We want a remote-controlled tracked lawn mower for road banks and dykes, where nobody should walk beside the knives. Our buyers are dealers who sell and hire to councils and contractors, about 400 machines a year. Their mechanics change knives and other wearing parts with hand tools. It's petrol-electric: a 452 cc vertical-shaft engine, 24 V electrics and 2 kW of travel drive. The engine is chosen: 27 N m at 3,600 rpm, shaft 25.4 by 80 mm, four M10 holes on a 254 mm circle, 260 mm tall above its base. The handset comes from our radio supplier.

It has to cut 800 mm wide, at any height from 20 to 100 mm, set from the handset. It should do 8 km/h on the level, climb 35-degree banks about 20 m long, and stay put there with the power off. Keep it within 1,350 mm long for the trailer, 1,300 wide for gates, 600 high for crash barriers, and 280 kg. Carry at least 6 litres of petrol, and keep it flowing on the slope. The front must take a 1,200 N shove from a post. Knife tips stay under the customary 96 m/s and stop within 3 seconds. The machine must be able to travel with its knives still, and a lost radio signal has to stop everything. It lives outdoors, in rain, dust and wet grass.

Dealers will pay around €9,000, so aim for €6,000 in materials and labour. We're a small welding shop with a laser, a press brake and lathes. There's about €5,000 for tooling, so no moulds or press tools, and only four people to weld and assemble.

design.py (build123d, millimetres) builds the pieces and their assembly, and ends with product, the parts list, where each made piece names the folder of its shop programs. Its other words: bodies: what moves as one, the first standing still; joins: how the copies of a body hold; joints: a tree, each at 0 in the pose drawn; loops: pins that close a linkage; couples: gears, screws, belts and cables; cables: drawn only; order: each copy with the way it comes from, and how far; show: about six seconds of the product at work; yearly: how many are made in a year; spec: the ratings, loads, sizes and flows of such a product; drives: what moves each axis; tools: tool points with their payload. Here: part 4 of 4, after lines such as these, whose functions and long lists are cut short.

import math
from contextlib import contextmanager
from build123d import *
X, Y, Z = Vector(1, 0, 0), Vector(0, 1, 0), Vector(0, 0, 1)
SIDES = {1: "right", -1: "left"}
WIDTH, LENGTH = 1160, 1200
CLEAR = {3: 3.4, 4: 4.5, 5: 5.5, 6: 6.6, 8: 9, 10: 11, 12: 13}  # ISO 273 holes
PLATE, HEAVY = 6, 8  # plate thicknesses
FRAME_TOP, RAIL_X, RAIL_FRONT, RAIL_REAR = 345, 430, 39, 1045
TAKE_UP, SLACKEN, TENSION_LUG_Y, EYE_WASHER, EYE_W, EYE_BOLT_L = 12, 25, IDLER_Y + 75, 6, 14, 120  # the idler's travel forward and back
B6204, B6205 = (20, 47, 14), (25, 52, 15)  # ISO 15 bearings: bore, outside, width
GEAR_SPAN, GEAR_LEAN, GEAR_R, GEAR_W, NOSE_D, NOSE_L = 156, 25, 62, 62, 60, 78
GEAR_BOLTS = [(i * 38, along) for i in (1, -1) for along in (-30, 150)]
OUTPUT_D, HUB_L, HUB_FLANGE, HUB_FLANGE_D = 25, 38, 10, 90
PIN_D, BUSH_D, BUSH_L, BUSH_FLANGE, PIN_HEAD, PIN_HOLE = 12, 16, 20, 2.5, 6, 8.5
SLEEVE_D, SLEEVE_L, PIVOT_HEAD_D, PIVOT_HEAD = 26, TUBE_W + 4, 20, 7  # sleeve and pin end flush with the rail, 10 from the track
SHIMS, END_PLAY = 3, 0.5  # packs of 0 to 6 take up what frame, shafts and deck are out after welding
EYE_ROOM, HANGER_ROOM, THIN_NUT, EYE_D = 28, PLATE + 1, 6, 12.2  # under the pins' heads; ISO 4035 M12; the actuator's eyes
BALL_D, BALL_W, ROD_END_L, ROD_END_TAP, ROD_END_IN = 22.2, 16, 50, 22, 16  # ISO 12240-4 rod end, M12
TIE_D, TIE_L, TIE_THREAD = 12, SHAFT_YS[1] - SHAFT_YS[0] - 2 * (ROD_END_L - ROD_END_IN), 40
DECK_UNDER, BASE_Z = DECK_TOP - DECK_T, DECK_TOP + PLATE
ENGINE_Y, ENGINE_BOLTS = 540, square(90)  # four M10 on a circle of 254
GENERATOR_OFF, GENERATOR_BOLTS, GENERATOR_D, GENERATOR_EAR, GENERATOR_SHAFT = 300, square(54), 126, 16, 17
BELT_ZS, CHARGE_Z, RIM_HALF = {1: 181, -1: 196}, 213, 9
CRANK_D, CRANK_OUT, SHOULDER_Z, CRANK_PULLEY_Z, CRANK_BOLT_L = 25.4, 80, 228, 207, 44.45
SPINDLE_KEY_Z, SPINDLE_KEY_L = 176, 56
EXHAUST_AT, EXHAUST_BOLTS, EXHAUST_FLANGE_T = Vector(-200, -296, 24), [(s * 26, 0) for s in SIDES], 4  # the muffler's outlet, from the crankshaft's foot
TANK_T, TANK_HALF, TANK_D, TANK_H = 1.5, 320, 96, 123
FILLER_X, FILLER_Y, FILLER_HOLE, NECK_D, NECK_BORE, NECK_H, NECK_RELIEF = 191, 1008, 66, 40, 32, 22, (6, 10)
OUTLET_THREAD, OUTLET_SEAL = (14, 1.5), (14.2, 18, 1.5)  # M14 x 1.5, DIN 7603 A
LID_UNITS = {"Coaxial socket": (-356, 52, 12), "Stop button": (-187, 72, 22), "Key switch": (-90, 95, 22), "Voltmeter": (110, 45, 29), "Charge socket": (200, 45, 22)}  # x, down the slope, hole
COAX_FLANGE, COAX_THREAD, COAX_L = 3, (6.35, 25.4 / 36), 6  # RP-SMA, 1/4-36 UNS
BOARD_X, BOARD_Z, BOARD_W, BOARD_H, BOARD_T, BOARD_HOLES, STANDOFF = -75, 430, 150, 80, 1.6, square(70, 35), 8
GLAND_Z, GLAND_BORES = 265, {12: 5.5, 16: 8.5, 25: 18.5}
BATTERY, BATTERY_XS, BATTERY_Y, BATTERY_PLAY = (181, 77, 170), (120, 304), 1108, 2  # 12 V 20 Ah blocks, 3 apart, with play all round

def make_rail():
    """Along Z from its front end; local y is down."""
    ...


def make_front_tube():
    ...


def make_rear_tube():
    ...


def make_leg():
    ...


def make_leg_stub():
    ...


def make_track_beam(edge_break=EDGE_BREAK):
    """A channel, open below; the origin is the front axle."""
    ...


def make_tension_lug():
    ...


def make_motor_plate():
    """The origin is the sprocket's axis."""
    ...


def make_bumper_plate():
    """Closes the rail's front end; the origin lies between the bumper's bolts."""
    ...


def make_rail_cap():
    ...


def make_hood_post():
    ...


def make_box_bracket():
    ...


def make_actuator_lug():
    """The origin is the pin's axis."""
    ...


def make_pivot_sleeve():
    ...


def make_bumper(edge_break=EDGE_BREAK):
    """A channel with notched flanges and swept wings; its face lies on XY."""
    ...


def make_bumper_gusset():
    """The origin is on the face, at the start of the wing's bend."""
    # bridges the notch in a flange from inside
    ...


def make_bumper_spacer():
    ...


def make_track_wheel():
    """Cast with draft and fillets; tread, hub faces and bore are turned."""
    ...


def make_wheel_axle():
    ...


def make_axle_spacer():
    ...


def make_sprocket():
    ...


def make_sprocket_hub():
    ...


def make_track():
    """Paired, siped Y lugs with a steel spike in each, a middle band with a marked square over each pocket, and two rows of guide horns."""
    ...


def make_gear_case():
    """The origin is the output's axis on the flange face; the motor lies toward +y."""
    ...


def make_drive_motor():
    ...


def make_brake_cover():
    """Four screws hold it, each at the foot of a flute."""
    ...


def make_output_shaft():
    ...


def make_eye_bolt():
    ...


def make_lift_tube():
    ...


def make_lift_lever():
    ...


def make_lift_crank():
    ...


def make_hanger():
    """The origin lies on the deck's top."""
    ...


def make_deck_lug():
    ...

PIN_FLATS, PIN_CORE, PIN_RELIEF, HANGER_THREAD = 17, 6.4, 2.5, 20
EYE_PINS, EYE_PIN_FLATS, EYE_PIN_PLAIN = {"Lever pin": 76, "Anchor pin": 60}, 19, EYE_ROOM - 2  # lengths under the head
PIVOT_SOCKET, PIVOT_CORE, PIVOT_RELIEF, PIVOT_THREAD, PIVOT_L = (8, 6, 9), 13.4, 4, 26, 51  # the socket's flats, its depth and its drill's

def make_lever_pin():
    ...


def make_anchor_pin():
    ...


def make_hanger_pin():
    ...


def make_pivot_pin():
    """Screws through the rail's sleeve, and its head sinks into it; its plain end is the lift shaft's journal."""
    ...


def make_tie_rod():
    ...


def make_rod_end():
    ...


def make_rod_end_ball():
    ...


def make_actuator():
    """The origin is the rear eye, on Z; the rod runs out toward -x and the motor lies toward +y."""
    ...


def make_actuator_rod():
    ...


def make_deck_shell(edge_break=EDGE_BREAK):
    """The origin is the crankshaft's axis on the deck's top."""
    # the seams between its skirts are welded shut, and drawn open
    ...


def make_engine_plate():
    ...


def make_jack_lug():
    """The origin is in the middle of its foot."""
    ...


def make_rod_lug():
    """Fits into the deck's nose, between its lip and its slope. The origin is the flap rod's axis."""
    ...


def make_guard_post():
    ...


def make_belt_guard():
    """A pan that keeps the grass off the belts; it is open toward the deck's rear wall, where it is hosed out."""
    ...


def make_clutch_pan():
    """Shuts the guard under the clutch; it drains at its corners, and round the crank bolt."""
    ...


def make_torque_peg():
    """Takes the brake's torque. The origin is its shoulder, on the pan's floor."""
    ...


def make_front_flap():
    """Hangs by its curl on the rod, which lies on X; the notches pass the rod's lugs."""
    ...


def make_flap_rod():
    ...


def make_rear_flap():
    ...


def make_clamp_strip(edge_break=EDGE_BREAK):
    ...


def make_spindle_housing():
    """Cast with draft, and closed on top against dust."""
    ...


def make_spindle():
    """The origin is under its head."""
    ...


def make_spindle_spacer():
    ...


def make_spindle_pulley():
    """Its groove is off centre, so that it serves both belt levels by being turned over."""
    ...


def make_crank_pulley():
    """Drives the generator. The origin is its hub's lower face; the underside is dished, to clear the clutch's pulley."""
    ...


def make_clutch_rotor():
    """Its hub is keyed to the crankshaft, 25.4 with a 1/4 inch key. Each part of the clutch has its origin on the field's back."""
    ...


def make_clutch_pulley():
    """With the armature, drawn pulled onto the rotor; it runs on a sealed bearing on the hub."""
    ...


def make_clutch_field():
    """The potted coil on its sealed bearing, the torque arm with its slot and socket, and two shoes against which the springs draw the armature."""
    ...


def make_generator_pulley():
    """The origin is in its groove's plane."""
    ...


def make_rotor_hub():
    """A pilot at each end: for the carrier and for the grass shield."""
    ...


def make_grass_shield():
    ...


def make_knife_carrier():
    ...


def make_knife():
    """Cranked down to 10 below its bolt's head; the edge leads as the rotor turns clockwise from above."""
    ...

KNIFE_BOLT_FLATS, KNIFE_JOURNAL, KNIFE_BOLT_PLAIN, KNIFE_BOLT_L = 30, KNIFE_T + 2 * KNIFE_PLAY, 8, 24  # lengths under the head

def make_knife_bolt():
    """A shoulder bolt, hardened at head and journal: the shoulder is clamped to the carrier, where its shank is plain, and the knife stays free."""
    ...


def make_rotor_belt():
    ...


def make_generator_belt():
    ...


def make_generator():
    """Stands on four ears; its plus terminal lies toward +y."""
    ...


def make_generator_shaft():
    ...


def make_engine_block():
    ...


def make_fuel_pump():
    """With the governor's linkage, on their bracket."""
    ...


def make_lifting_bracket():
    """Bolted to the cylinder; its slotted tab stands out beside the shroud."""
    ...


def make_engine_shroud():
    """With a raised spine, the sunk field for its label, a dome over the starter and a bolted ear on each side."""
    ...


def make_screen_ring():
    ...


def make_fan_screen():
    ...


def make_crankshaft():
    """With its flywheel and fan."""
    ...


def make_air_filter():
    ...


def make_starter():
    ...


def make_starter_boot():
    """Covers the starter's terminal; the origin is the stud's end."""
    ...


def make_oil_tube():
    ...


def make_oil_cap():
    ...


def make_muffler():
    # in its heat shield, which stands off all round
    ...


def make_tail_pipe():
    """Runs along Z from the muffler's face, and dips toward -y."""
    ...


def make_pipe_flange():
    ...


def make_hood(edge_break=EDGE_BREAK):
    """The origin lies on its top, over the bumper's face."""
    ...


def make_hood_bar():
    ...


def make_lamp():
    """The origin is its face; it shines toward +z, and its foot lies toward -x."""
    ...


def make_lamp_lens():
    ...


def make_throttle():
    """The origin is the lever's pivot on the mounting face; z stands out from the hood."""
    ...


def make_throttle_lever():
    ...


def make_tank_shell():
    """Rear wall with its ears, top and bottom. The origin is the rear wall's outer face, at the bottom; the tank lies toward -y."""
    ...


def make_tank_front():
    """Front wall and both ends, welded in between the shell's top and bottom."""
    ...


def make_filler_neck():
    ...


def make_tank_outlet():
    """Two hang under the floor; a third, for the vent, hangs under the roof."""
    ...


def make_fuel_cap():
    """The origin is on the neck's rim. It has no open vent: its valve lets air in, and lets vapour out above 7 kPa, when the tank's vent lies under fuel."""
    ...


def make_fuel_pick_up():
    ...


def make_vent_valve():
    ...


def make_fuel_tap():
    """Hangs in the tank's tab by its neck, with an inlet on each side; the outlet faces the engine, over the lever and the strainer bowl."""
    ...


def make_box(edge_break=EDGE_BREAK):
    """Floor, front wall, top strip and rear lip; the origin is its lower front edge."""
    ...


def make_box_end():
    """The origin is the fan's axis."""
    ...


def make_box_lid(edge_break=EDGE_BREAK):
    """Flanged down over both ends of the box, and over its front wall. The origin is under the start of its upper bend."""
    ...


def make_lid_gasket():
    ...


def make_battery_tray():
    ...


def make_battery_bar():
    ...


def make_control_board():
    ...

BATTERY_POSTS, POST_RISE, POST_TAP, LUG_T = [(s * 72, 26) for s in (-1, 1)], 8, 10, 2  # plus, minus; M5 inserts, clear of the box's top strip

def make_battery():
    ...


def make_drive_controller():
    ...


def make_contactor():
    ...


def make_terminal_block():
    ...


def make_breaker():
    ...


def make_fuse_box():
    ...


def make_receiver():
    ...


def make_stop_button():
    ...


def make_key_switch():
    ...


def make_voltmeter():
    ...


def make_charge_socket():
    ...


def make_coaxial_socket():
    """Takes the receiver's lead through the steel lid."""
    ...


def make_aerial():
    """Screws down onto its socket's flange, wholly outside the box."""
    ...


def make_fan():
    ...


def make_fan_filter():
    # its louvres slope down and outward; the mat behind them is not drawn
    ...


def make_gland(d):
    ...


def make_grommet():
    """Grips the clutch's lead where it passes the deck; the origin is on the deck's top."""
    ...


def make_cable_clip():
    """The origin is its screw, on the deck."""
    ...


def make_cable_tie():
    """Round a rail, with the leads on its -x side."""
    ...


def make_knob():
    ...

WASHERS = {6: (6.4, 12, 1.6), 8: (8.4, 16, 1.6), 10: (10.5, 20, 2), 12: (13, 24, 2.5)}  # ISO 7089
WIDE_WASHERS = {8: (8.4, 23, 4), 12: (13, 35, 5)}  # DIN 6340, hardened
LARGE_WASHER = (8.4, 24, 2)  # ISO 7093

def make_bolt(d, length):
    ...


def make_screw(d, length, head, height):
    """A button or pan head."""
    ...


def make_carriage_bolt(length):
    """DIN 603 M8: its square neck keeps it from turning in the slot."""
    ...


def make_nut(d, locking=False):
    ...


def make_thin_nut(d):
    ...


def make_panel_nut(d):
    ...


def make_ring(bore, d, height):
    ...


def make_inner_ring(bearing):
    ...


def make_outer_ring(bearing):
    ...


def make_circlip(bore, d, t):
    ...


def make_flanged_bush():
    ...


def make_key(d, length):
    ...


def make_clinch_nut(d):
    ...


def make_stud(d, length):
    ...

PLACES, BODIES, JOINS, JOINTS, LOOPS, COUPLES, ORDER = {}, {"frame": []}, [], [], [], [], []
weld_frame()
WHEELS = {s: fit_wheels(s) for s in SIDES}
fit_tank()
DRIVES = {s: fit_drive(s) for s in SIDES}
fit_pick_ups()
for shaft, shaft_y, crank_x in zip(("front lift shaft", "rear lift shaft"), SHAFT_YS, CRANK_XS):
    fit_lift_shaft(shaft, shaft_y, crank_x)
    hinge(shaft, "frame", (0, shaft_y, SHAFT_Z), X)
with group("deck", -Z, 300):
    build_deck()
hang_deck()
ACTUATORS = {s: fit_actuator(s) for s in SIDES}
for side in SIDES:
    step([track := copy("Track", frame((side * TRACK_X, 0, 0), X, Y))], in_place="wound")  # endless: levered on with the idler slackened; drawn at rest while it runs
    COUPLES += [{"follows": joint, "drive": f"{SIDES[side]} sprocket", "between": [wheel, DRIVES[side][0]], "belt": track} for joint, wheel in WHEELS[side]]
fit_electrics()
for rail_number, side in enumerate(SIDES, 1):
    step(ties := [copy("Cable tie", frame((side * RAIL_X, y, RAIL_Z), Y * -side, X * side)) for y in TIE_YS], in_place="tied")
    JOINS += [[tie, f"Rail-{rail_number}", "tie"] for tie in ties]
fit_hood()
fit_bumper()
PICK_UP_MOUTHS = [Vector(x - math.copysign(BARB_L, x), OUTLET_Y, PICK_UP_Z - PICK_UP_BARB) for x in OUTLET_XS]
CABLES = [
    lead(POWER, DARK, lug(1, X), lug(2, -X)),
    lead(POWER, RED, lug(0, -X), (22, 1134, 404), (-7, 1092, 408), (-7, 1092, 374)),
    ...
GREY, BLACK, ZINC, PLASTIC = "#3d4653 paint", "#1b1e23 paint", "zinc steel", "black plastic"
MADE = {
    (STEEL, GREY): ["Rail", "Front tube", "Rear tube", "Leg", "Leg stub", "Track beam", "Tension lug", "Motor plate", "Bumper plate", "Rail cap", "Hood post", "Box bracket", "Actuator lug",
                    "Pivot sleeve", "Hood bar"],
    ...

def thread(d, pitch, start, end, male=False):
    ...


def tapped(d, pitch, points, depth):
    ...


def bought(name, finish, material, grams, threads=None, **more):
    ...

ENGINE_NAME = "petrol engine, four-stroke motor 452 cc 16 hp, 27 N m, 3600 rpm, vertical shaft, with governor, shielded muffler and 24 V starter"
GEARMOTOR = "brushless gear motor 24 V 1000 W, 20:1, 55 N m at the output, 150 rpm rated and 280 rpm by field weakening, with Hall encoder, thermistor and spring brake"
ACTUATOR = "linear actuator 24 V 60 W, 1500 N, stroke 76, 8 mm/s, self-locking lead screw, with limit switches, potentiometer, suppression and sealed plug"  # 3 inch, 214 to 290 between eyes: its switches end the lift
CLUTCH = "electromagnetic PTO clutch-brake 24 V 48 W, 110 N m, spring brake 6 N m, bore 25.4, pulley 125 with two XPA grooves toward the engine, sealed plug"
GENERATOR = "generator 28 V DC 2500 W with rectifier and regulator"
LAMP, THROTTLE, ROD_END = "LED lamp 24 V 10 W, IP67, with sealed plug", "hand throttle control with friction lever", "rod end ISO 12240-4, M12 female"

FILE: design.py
THREADS = {
    "Pivot sleeve": tapped(16, 2, [(0, 0)], SLEEVE_L - PIVOT_HEAD),
    "Knife bolt": [thread(10, 1.5, Z * -KNIFE_BOLT_PLAIN, Z * -KNIFE_BOLT_L, True)],
    "Pivot pin": [thread(16, 2, Z * -PIVOT_RELIEF, Z * -PIVOT_THREAD, True)],
    "Hanger pin": [thread(8, 1.25, Z * (-HANGER_ROOM - PIN_RELIEF), Z * (-HANGER_ROOM - HANGER_THREAD), True)],
    **{name: [thread(PIN_D, 1.75, Z * -EYE_PIN_PLAIN, Z * -length, True)] for name, length in EYE_PINS.items()},
}
BOUGHT = {
    "Engine block": bought(ENGINE_NAME, "aluminium", "aluminium", 17500, tapped(10, 1.5, ENGINE_BOLTS, 20)),
    "Engine shroud": bought(ENGINE_NAME, "#30353d plastic", "PP", 900),
    "Air filter": bought(ENGINE_NAME, "#30353d plastic", "PP", 500),
    "Muffler": bought(ENGINE_NAME, "blackened steel", "steel", 2100, [thread(6, 1, EXHAUST_AT + X * a, EXHAUST_AT + X * a + Y * 14) for a, _ in EXHAUST_BOLTS]),
    "Fuel pump": bought(ENGINE_NAME, "blackened steel", "steel", 250),
    "Starter": bought(ENGINE_NAME, BLACK, "steel", 1700),
    "Starter boot": bought(ENGINE_NAME, "red rubber", "rubber EPDM", 4),
    "Lifting bracket": bought(ENGINE_NAME, "blackened steel", "steel", 110),
    "Screen ring": bought(ENGINE_NAME, "#d8322e plastic", "PP", 50),
    "Oil tube": bought(ENGINE_NAME, PLASTIC, "PA6", 50),
    "Oil cap": bought(ENGINE_NAME, "#eadb3c plastic", "PA6", 30),
    "Crankshaft": bought(ENGINE_NAME, "steel", "steel", 8400, [thread(11.1, 1.27, Z * -CRANK_OUT, Z * (30 - CRANK_OUT))]),  # 25.4 shaft, 7/16-20 UNF
    "Fan screen": bought(ENGINE_NAME, "#30353d plastic", "PA6", 70),
    "Clutch rotor": bought(CLUTCH, ZINC, "steel", 1000),
    "Clutch pulley": bought(CLUTCH, ZINC, "steel", 2000),
    "Clutch field": bought(CLUTCH, BLACK, "steel", 1400),
    "Generator": bought(GENERATOR, BLACK, "aluminium", 5600),
    "Generator shaft": bought(GENERATOR, "steel", "steel", 370, tapped(8, 1.25, [Z * (CHARGE_Z - 8 - BASE_Z)], 20)),
    "Gear case": bought(GEARMOTOR, GREY, "aluminium", 4700, tapped(10, 1.5, GEAR_BOLTS, -20)),
    "Drive motor": bought(GEARMOTOR, "aluminium", "aluminium", 4300),
    "Brake cover": bought(GEARMOTOR, BLACK, "steel", 1200),
    "Output shaft": bought(GEARMOTOR, "steel", "steel", 780, tapped(12, 1.75, [Z * (NOSE_L + HUB_L)], -26)),
    "Actuator": bought(ACTUATOR, BLACK, "aluminium", 1150),
    "Actuator rod": bought(ACTUATOR, "aluminium", "aluminium", 200),
    "Track": bought("rubber track 125 x 60 x 39, with steel cores and cords, and two steel spikes screwed into each core", "#2a2d32 rubber", "rubber NR", 7300),
    "Rotor belt": bought("V-belt XPA 850", "black rubber", "rubber CR", 90),
    "Generator belt": bought("V-belt XPA 950", "black rubber", "rubber CR", 100),
    "Rod end": bought(ROD_END, ZINC, "steel", 85, [thread(TIE_D, 1.75, X * ROD_END_L, X * (ROD_END_L - ROD_END_TAP))]),
    "Rod end ball": bought(ROD_END, "chrome", "steel", 26),
    "Shaft bush": bought("flanged sintered bronze bush 12 x 16 x 20", "bronze", "sintered bronze", 16),
    "Hanger bush": bought("sintered bronze bush 12 x 16 x 6", "bronze", "sintered bronze", 4),
    "Eye bolt": bought("eye bolt DIN 444 LB M12 x 120", ZINC, "steel", 130, [thread(12, 1.75, X * EYE_BOLT_L, X * 20, True)]),
    "Circlip 47": bought("circlip DIN 472 47", "blackened steel", "spring steel", 7, flexible=True),
    "Circlip 52": bought("circlip DIN 472 52", "blackened steel", "spring steel", 9, flexible=True),
    "Key 8x7x32": bought("parallel key DIN 6885 8 x 7 x 32", "steel", "steel", 13),
    "Key 8x7x56": bought("parallel key DIN 6885 8 x 7 x 56", "steel", "steel", 24),
    "Key 5x5x20": bought("parallel key DIN 6885 5 x 5 x 20", "steel", "steel", 4),
    "Crank key": bought("parallel key 1/4 inch x 56", "steel", "steel", 17),
    "Crank bolt, thread lock": bought("hexagon bolt 7/16-20 UNF x 1 3/4 inch, grade 8", ZINC, "steel", 45, [thread(11.1, 1.27, Z * -16, Z * -CRANK_BOLT_L, True)]),
    "Thick washer M12": bought("washer DIN 7349 M12", ZINC, "steel", 27),
    "Wide washer M8": bought("hardened washer DIN 6340 M8", ZINC, "steel", 11),
    "Wide washer M12": bought("hardened washer DIN 6340 M12", ZINC, "steel", 32),
    "Large washer M8": bought("washer ISO 7093 M8", ZINC, "steel", 6),
    "Shaft shims": bought("pack of shim washers 12 x 24 x 0.5", "steel", "steel", 8),
    "Hanger shims": bought("pack of shim washers 8 x 16 x 0.5", "steel", "steel", 3.5),
    "Carriage bolt M8x40": bought("carriage bolt DIN 603 M8 x 40, 8.8", ZINC, "steel", 23, [thread(8, 1.25, Z * -18, Z * -40, True)]),
    "Fuel cap": bought("sealed fuel cap M40 x 2 with gasket and air inlet valve, and pressure relief at 7 kPa", PLASTIC, "PA6", 30, [thread(NECK_D, 2, (0, 0), Z * -10)]),
    "Sealing ring": bought("sealing ring DIN 7603 A 14 x 18, soft aluminium", "aluminium", "aluminium", 0.4),
    "Fuel pick-up": bought("fuel pick-up M14 x 1.5 with swivel elbow and a strainer that shuts when it is uncovered", "brass", "brass", 60, [thread(*OUTLET_THREAD, (0, 0), Z * -12, True)]),
    "Vent valve": bought("roll-over tank vent valve M14 x 1.5 with float and swivel elbow", "brass", "brass", 35, [thread(*OUTLET_THREAD, (0, 0), Z * -12, True)]),
    "Fuel tap": bought("bulkhead fuel tap M12 with two inlets and strainer", "brass", "brass", 95, [thread(12, 1.75, (0, 0), Z * 11, True)]),
    "Lamp": bought(LAMP, "chrome", "aluminium", 150),
    "Lamp lens": bought(LAMP, "white plastic", "PC", 15),
    "Throttle": bought(THROTTLE, PLASTIC, "PA6-GF30", 220),
    "Throttle lever": bought(THROTTLE, PLASTIC, "PA6-GF30", 60),
    "Battery": bought("sealed lead-acid AGM starter battery 12 V 20 Ah, for charging by an alternator", PLASTIC, "ABS", 6000, tapped(5, 0.8, [(*p, BATTERY[2] + POST_RISE) for p in BATTERY_POSTS], -POST_TAP)),
    "Cable lug": bought("tinned cable lug 16 mm2, M5", "tin", "copper", 2),
    "Fuse box": bought("two-way blade fuse box, 2 x 10 A", PLASTIC, "PA6", 40),
    "Drive controller": bought("two-channel brushless motor controller 24 V 2 x 100 A, with brake outputs and thermistor inputs", BLACK, "aluminium", 1100),
    "Contactor": bought("contactor 24 V 200 A, coil 4 W, with suppression", PLASTIC, "PA6", 300),
    "Terminal block": bought("two-pole terminal block 200 A", "white plastic", "PA6", 160),
    "Breaker": bought("two-pole DC circuit breaker 125 A", "white plastic", "PA6", 300),
    "Receiver": bought("radio receiver 2.4 GHz 5 V, 200 m, with failsafe and aerial lead", PLASTIC, "ABS", 20),
    "Fan": bought("fan 80 x 25, 24 V 2 W", PLASTIC, "PBT", 85),
    "Fan filter": bought("louvred vent with filter mat, IP54, for a fan of 80", PLASTIC, "ABS", 70),
    **{name: bought(what, finish, "PA6", grams, [thread(LID_UNITS[name][2], 1, (0, 0), Z * -12, True)]) for name, what, finish, grams in (
        ("Stop button", "emergency stop button 22 mm, latching, two break contacts, IP65", "red plastic", 60), ("Key switch", "key switch 22 mm, 24 V 10 A, IP65", PLASTIC, 50),
        ("Voltmeter", "panel voltmeter 29 mm, 24 V, IP65", PLASTIC, 25), ("Charge socket", "charging socket 22 mm with cap, 24 V 10 A", PLASTIC, 25))},
    "Coaxial socket": bought("coaxial panel socket RP-SMA, sealed", PLASTIC, "PA6", 10, [thread(LID_UNITS["Coaxial socket"][2], 1, (0, 0), Z * -12, True), thread(*COAX_THREAD, Z * COAX_FLANGE, Z * (COAX_FLANGE + COAX_L), True)]),
    "Aerial": bought("outside stub antenna 2.4 GHz on a panel connector", PLASTIC, "PA6", 10, tapped(*COAX_THREAD, [(0, 0)], COAX_L + 1)),
    **{f"Panel nut M{d}": bought(f"panel nut M{d} x 1", PLASTIC, "PA6", 2, tapped(d, 1, [(0, 0)], 5)) for d in (12, 22, 29)},
    **{f"Gland M{d}": bought(f"cable gland M{d} x 1.5", PLASTIC, "PA6", grams, [thread(d, 1.5, (0, 0), Z * -9, True)]) for d, grams in zip(GLAND_BORES, (5, 8, 16))},
    **{f"Gland nut M{d}": bought(f"lock nut M{d} x 1.5", PLASTIC, "PA6", 2, tapped(d, 1.5, [(0, 0)], 5)) for d in GLAND_BORES},
    "Grommet": bought("slit rubber grommet for a hole of 16 in sheet of 3, bore 5", "black rubber", "rubber EPDM", 2),
    "Cable clip": bought("rubber-lined cable clip DIN 3016, 18 x 15", ZINC, "steel", 12),
    "Cable tie": bought("cable tie 4.8 x 250, weatherproof", PLASTIC, "PA6", 1.5, flexible=True),
    "Lid knob": bought("star knob 27 with M6 x 12 stud", PLASTIC, "PA6", 10, [thread(6, 1, (0, 0), Z * -12, True)]),
    "Standoff": {"bought": f"STANDOFF M3x{STANDOFF}"},
    "Battery rod, nylon patch": {"bought": "ROD M6x200"},
    **{f"Bearing {size}-2RS {ring} ring": {"bought": f"BEARING {size}"} for size in (6204, 6205) for ring in ("inner", "outer")},
}
STANDARDS = {"Bolt M": "ISO4017", "Screw M8": "ISO7380", "Screw M6": "ISO7380", "Screw M": "ISO7045", "Nut M": "ISO4032", "Thin nut M": "ISO4035", "Lock nut M": "ISO10511", "Washer M": "ISO7089", "Clinch nut M": "CLINCH"}
PIECES = {name: {"folder": name.lower().replace(" ", "_"), "material": material, "finish": finish, **({"threads": THREADS[name]} if name in THREADS else {})} for (material, finish), names in MADE.items() for name in names} | BOUGHT
for piece in [piece for piece in PLACES if piece not in PIECES]:
    PIECES[piece] = {"bought": next(norm for start, norm in STANDARDS.items() if piece.startswith(start)) + " " + piece.split(",")[0].split()[-1], "finish": ZINC}


def placed(piece, shape):
    return [place * shape for place in PLACES[piece]]


if __name__ == "__main__":
    assembly = Compound(children=[
        *placed("Rail", make_rail()),  # Rail
        *placed("Front tube", make_front_tube()),  # Front tube
        *placed("Rear tube", make_rear_tube()),  # Rear tube
        *placed("Pivot sleeve", make_pivot_sleeve()),  # Pivot sleeve
        *placed("Bumper plate", make_bumper_plate()),  # Bumper plate
        *placed("Rail cap", make_rail_cap()),  # Rail cap
        *placed("Leg", make_leg()),  # Leg
        *placed("Leg stub", make_leg_stub()),  # Leg stub
        *placed("Track beam", make_track_beam()),  # Track beam
        *placed("Tension lug", make_tension_lug()),  # Tension lug
        *placed("Motor plate", make_motor_plate()),  # Motor plate
        *placed("Actuator lug", make_actuator_lug()),  # Actuator lug
        *placed("Hood post", make_hood_post()),  # Hood post

        *placed("Box bracket", make_box_bracket()),  # Box bracket
        *placed("Track wheel", make_track_wheel()),  # Track wheel
        *placed("Wheel axle", make_wheel_axle()),  # Wheel axle
        *placed("Axle spacer", make_axle_spacer()),  # Axle spacer
        *placed("Sprocket hub", make_sprocket_hub()),  # Sprocket hub
        *placed("Sprocket", make_sprocket()),  # Sprocket
        *placed("Tank shell", make_tank_shell()),  # Tank shell
        *placed("Filler neck", make_filler_neck()),  # Filler neck
        *placed("Tank outlet", make_tank_outlet()),  # Tank outlet
        *placed("Tank front", make_tank_front()),  # Tank front
        *placed("Lift tube", make_lift_tube()),  # Lift tube
        *placed("Lift crank", make_lift_crank()),  # Lift crank
        *placed("Lift lever", make_lift_lever()),  # Lift lever
        *placed("Pivot pin", make_pivot_pin()),  # Pivot pin
        *placed("Deck shell", make_deck_shell()),  # Deck shell
        *placed("Engine plate", make_engine_plate()),  # Engine plate
        *placed("Jack lug", make_jack_lug()),  # Jack lug
        *placed("Rod lug", make_rod_lug()),  # Rod lug
        *placed("Guard post", make_guard_post()),  # Guard post
        *placed("Deck lug", make_deck_lug()),  # Deck lug
        *placed("Hanger", make_hanger()),  # Hanger
        *placed("Spindle housing", make_spindle_housing()),  # Spindle housing
        *placed("Spindle", make_spindle()),  # Spindle
        *placed("Spindle spacer", make_spindle_spacer()),  # Spindle spacer
        *placed("Spindle pulley", make_spindle_pulley()),  # Spindle pulley
        *placed("Crank pulley", make_crank_pulley()),  # Crank pulley
        *placed("Generator pulley", make_generator_pulley()),  # Generator pulley
        *placed("Belt guard", make_belt_guard()),  # Belt guard
        *placed("Clutch pan", make_clutch_pan()),  # Clutch pan
        *placed("Torque peg", make_torque_peg()),  # Torque peg
        *placed("Rotor hub", make_rotor_hub()),  # Rotor hub
        *placed("Knife carrier", make_knife_carrier()),  # Knife carrier
        *placed("Knife", make_knife()),  # Knife
        *placed("Knife bolt", make_knife_bolt()),  # Knife bolt
        *placed("Grass shield", make_grass_shield()),  # Grass shield
        *placed("Tail pipe", make_tail_pipe()),  # Tail pipe
        *placed("Pipe flange", make_pipe_flange()),  # Pipe flange
        *placed("Front flap", make_front_flap()),  # Front flap
        *placed("Flap rod", make_flap_rod()),  # Flap rod
        *placed("Rear flap", make_rear_flap()),  # Rear flap
        *placed("Clamp strip", make_clamp_strip()),  # Clamp strip
        *placed("Hanger pin", make_hanger_pin()),  # Hanger pin
        *placed("Anchor pin", make_anchor_pin()),  # Anchor pin
        *placed("Tie rod", make_tie_rod()),  # Tie rod
        *placed("Lever pin", make_lever_pin()),  # Lever pin
        *placed("Box", make_box()),  # Box
        *placed("Box end", make_box_end()),  # Box end
        *placed("Battery tray", make_battery_tray()),  # Battery tray
        *placed("Control board", make_control_board()),  # Control board
        *placed("Battery bar", make_battery_bar()),  # Battery bar
        *placed("Lid gasket", make_lid_gasket()),  # Lid gasket
        *placed("Box lid", make_box_lid()),  # Box lid
        *placed("Hood", make_hood()),  # Hood
        *placed("Hood bar", make_hood_bar()),  # Hood bar
        *placed("Bumper", make_bumper()),  # Bumper
        *placed("Bumper gusset", make_bumper_gusset()),  # Bumper gusset
        *placed("Bumper spacer", make_bumper_spacer()),  # Bumper spacer
        *placed("Circlip 47", make_circlip(41.5, 49.5, 1.75)),  # Circlip 47
        *placed("Thick washer M12", make_ring(13, 30, EYE_WASHER)),  # Thick washer M12
        *placed("Eye bolt", make_eye_bolt()),  # Eye bolt
        *placed("Gear case", make_gear_case()),  # Gear case
        *placed("Drive motor", make_drive_motor()),  # Drive motor
        *placed("Brake cover", make_brake_cover()),  # Brake cover
        *placed("Output shaft", make_output_shaft()),  # Output shaft
        *placed("Key 8x7x32", make_key(25, 32)),  # Key 8x7x32
        *placed("Wide washer M12", make_ring(*WIDE_WASHERS[12])),  # Wide washer M12
        *placed("Sealing ring", make_ring(*OUTLET_SEAL)),  # Sealing ring
        *placed("Fuel pick-up", make_fuel_pick_up()),  # Fuel pick-up
        *placed("Vent valve", make_vent_valve()),  # Vent valve
        *placed("Fuel tap", make_fuel_tap()),  # Fuel tap
        *placed("Fuel cap", make_fuel_cap()),  # Fuel cap
        *placed("Shaft bush", make_flanged_bush()),  # Shaft bush
        *placed("Hanger bush", make_ring(PIN_D, BUSH_D, PLATE)),  # Hanger bush
        *placed("Shaft shims", make_ring(PIN_D + 0.2, 24, SHIMS)),  # Shaft shims
        *placed("Hanger shims", make_ring(8.2, 16, SHIMS)),  # Hanger shims
        *placed("Large washer M8", make_ring(*LARGE_WASHER)),  # Large washer M8
        *placed("Carriage bolt M8x40", make_carriage_bolt(40)),  # Carriage bolt M8x40
        *placed("Circlip 52", make_circlip(46, 55, 2)),  # Circlip 52
        *placed("Key 8x7x56", make_key(25, SPINDLE_KEY_L)),  # Key 8x7x56
        *placed("Engine block", make_engine_block()),  # Engine block
        *placed("Engine shroud", make_engine_shroud()),  # Engine shroud
        *placed("Air filter", make_air_filter()),  # Air filter
        *placed("Muffler", make_muffler()),  # Muffler
        *placed("Fuel pump", make_fuel_pump()),  # Fuel pump
        *placed("Starter", make_starter()),  # Starter
        *placed("Starter boot", make_starter_boot()),  # Starter boot
        *placed("Lifting bracket", make_lifting_bracket()),  # Lifting bracket
        *placed("Screen ring", make_screen_ring()),  # Screen ring
        *placed("Oil tube", make_oil_tube()),  # Oil tube
        *placed("Oil cap", make_oil_cap()),  # Oil cap
        *placed("Crankshaft", make_crankshaft()),  # Crankshaft
        *placed("Fan screen", make_fan_screen()),  # Fan screen
        *placed("Crank key", make_key(CRANK_D, 56)),  # Crank key
        *placed("Crank bolt, thread lock", make_bolt(11.1, CRANK_BOLT_L)),  # Crank bolt, thread lock
        *placed("Clutch rotor", make_clutch_rotor()),  # Clutch rotor
        *placed("Clutch pulley", make_clutch_pulley()),  # Clutch pulley
        *placed("Clutch field", make_clutch_field()),  # Clutch field
        *placed("Generator", make_generator()),  # Generator
        *placed("Generator shaft", make_generator_shaft()),  # Generator shaft
        *placed("Key 5x5x20", make_key(GENERATOR_SHAFT, 20)),  # Key 5x5x20
        *placed("Wide washer M8", make_ring(*WIDE_WASHERS[8])),  # Wide washer M8
        *placed("Generator belt", make_generator_belt()),  # Generator belt
        *placed("Rotor belt", make_rotor_belt()),  # Rotor belt
        *placed("Cable clip", make_cable_clip()),  # Cable clip
        *placed("Grommet", make_grommet()),  # Grommet
        *placed("Actuator", make_actuator()),  # Actuator
        *placed("Actuator rod", make_actuator_rod()),  # Actuator rod
        *placed("Rod end", make_rod_end()),  # Rod end
        *placed("Rod end ball", make_rod_end_ball()),  # Rod end ball
        *placed("Track", make_track()),  # Track
        *placed("Gland M12", make_gland(12)),  # Gland M12
        *placed("Gland nut M12", make_panel_nut(12)),  # Gland nut M12
        *placed("Gland M16", make_gland(16)),  # Gland M16
        *placed("Gland nut M16", make_panel_nut(16)),  # Gland nut M16
        *placed("Gland M25", make_gland(25)),  # Gland M25
        *placed("Gland nut M25", make_panel_nut(25)),  # Gland nut M25
        *placed("Fan", make_fan()),  # Fan
        *placed("Fan filter", make_fan_filter()),  # Fan filter
        *placed("Drive controller", make_drive_controller()),  # Drive controller
        *placed("Contactor", make_contactor()),  # Contactor
        *placed("Terminal block", make_terminal_block()),  # Terminal block
        *placed("Breaker", make_breaker()),  # Breaker
        *placed("Fuse box", make_fuse_box()),  # Fuse box
        *placed("Receiver", make_receiver()),  # Receiver
        *placed("Battery", make_battery()),  # Battery
        *placed("Cable lug", make_ring(CLEAR[5], 13, LUG_T)),  # Cable lug
        *placed("Coaxial socket", make_coaxial_socket()),  # Coaxial socket
        *placed("Aerial", make_aerial()),  # Aerial
        *placed("Panel nut M12", make_panel_nut(12)),  # Panel nut M12
        *placed("Stop button", make_stop_button()),  # Stop button
        *placed("Panel nut M22", make_panel_nut(22)),  # Panel nut M22
        *placed("Key switch", make_key_switch()),  # Key switch
        *placed("Voltmeter", make_voltmeter()),  # Voltmeter
        *placed("Panel nut M29", make_panel_nut(29)),  # Panel nut M29
        *placed("Charge socket", make_charge_socket()),  # Charge socket
        *placed("Lid knob", make_knob()),  # Lid knob
        *placed("Cable tie", make_cable_tie()),  # Cable tie
        *placed("Lamp", make_lamp()),  # Lamp
        *placed("Lamp lens", make_lamp_lens()),  # Lamp lens
        *placed("Throttle", make_throttle()),  # Throttle
        *placed("Throttle lever", make_throttle_lever()),  # Throttle lever
        *placed("Battery rod, nylon patch", make_stud(6, 200)),  # Battery rod, nylon patch
        *placed("Bearing 6204-2RS inner ring", make_inner_ring(B6204)),  # Bearing 6204-2RS inner ring
        *placed("Bearing 6204-2RS outer ring", make_outer_ring(B6204)),  # Bearing 6204-2RS outer ring
        *placed("Bearing 6205-2RS inner ring", make_inner_ring(B6205)),  # Bearing 6205-2RS inner ring
        *placed("Bearing 6205-2RS outer ring", make_outer_ring(B6205)),  # Bearing 6205-2RS outer ring
        *placed("Bolt M10x25, thread lock", make_bolt(10, 25)),  # Bolt M10x25, thread lock
        *placed("Bolt M10x40, thread lock", make_bolt(10, 40)),  # Bolt M10x40, thread lock
        *placed("Bolt M12x25, thread lock", make_bolt(12, 25)),  # Bolt M12x25, thread lock
        *placed("Bolt M12x40", make_bolt(12, 40)),  # Bolt M12x40
        *placed("Bolt M12x45, thread lock", make_bolt(12, 45)),  # Bolt M12x45, thread lock
        *placed("Bolt M5x10", make_bolt(5, 10)),  # Bolt M5x10
        *placed("Bolt M6x16", make_bolt(6, 16)),  # Bolt M6x16
        *placed("Bolt M6x20", make_bolt(6, 20)),  # Bolt M6x20
        *placed("Bolt M8x12, thread lock", make_bolt(8, 12)),  # Bolt M8x12, thread lock
        *placed("Bolt M8x16, thread lock", make_bolt(8, 16)),  # Bolt M8x16, thread lock
        *placed("Bolt M8x20, thread lock", make_bolt(8, 20)),  # Bolt M8x20, thread lock
        *placed("Bolt M8x30", make_bolt(8, 30)),  # Bolt M8x30
        *placed("Bolt M8x50, nylon patch", make_bolt(8, 50)),  # Bolt M8x50, nylon patch
        *placed("Bolt M8x60", make_bolt(8, 60)),  # Bolt M8x60
        *placed("Bolt M8x80", make_bolt(8, 80)),  # Bolt M8x80
        *placed("Clinch nut M5", make_clinch_nut(5)),  # Clinch nut M5
        *placed("Clinch nut M6", make_clinch_nut(6)),  # Clinch nut M6
        *placed("Lock nut M10", make_nut(10, locking=True)),  # Lock nut M10
        *placed("Lock nut M12", make_nut(12, locking=True)),  # Lock nut M12
        *placed("Lock nut M4", make_nut(4, locking=True)),  # Lock nut M4
        *placed("Lock nut M6", make_nut(6, locking=True)),  # Lock nut M6
        *placed("Lock nut M8", make_nut(8, locking=True)),  # Lock nut M8
        *placed("Nut M12", make_nut(12)),  # Nut M12
        *placed("Nut M8", make_nut(8)),  # Nut M8
        *placed("Screw M3x6", make_screw(3, 6, 5.6, 2.4)),  # Screw M3x6
        *placed("Screw M4x16", make_screw(4, 16, 8, 3.1)),  # Screw M4x16
        *placed("Screw M4x40", make_screw(4, 40, 8, 3.1)),  # Screw M4x40
        *placed("Screw M5x10", make_screw(5, 10, 9.5, 3.7)),  # Screw M5x10
        *placed("Screw M6x12, nylon patch", make_screw(6, 12, 10.5, 3.3)),  # Screw M6x12, nylon patch
        *placed("Screw M8x10, thread lock", make_screw(8, 10, 14, 4.4)),  # Screw M8x10, thread lock
        *placed("Standoff", make_ring(3, 4.2, STANDOFF)),  # Standoff
        *placed("Thin nut M12", make_thin_nut(12)),  # Thin nut M12
        *placed("Washer M10", make_ring(*WASHERS[10])),  # Washer M10
        *placed("Washer M12", make_ring(*WASHERS[12])),  # Washer M12
        *placed("Washer M8", make_ring(*WASHERS[8])),  # Washer M8
    ])

product = {
    "name": "Remote-controlled tracked lawn mower",
    "yearly": 400,
    "pieces": PIECES,
    "bodies": BODIES,
    "joins": JOINS,
    "joints": JOINTS,
    "loops": LOOPS,
    "couples": COUPLES,
    "drives": [
        *({"joint": f"{side} sprocket", "by": [DRIVES[s][1][0], DRIVES[s][1][-1]], "rated": 55, "peak": 110, "speed": 1670, "brake": True} for s, side in SIDES.items()),  # 10 km/h, at half the rated torque
        *({"joint": f"{side} lift", "by": ACTUATORS[s], "rated": 1500, "peak": 2000, "speed": 8, "brake": True} for s, side in SIDES.items()),
        {"joint": "crankshaft", "by": ["Engine block-1", "Crankshaft-1"], "rated": 27, "peak": 30, "speed": 21600},
    ],
    "tools": [{"on": "Deck shell-1", "at": [0, ENGINE_Y, DECK_UNDER], "payload_kg": 0}],  # the deck carries nothing but its cutter
    "cables": CABLES,
    "order": ORDER,
    "show": [
        {"light": True, "seconds": 0.3},
        {"move": {"throttle": 25, "crankshaft": 1440, "left lift": -60, "right lift": -60}, "seconds": 1.7},
        {"move": {"crankshaft": 3600, "left sprocket": 360, "right sprocket": 360}, "seconds": 2, "steady": True},
        {"move": {"crankshaft": 5040, "left sprocket": 540, "right sprocket": 180}, "seconds": 1, "steady": True},
        {"move": {"left lift": 0, "right lift": 0}, "seconds": 1.5},
    ],
    "spec": {"size": [LENGTH, WIDTH, 550], "grams": 235000, "volts": 24, "watts": 2000,
             "loads": [{"joint": f"{side} sprocket", "newton_metres": 110} for side in SIDES.values()] + [{"on": "Bumper-1", "newtons": 1200, "way": [0, 1, 0]}],
             "flows": [{"of": "petrol", "bar": 0, "in": [FILLER_X, FILLER_Y, FRAME_TOP + TANK_H + NECK_H - 5], "out": list(mouth + X * 2 * s), "bore": 3.5} for s, mouth in zip(SIDES, PICK_UP_MOUTHS)]},
}
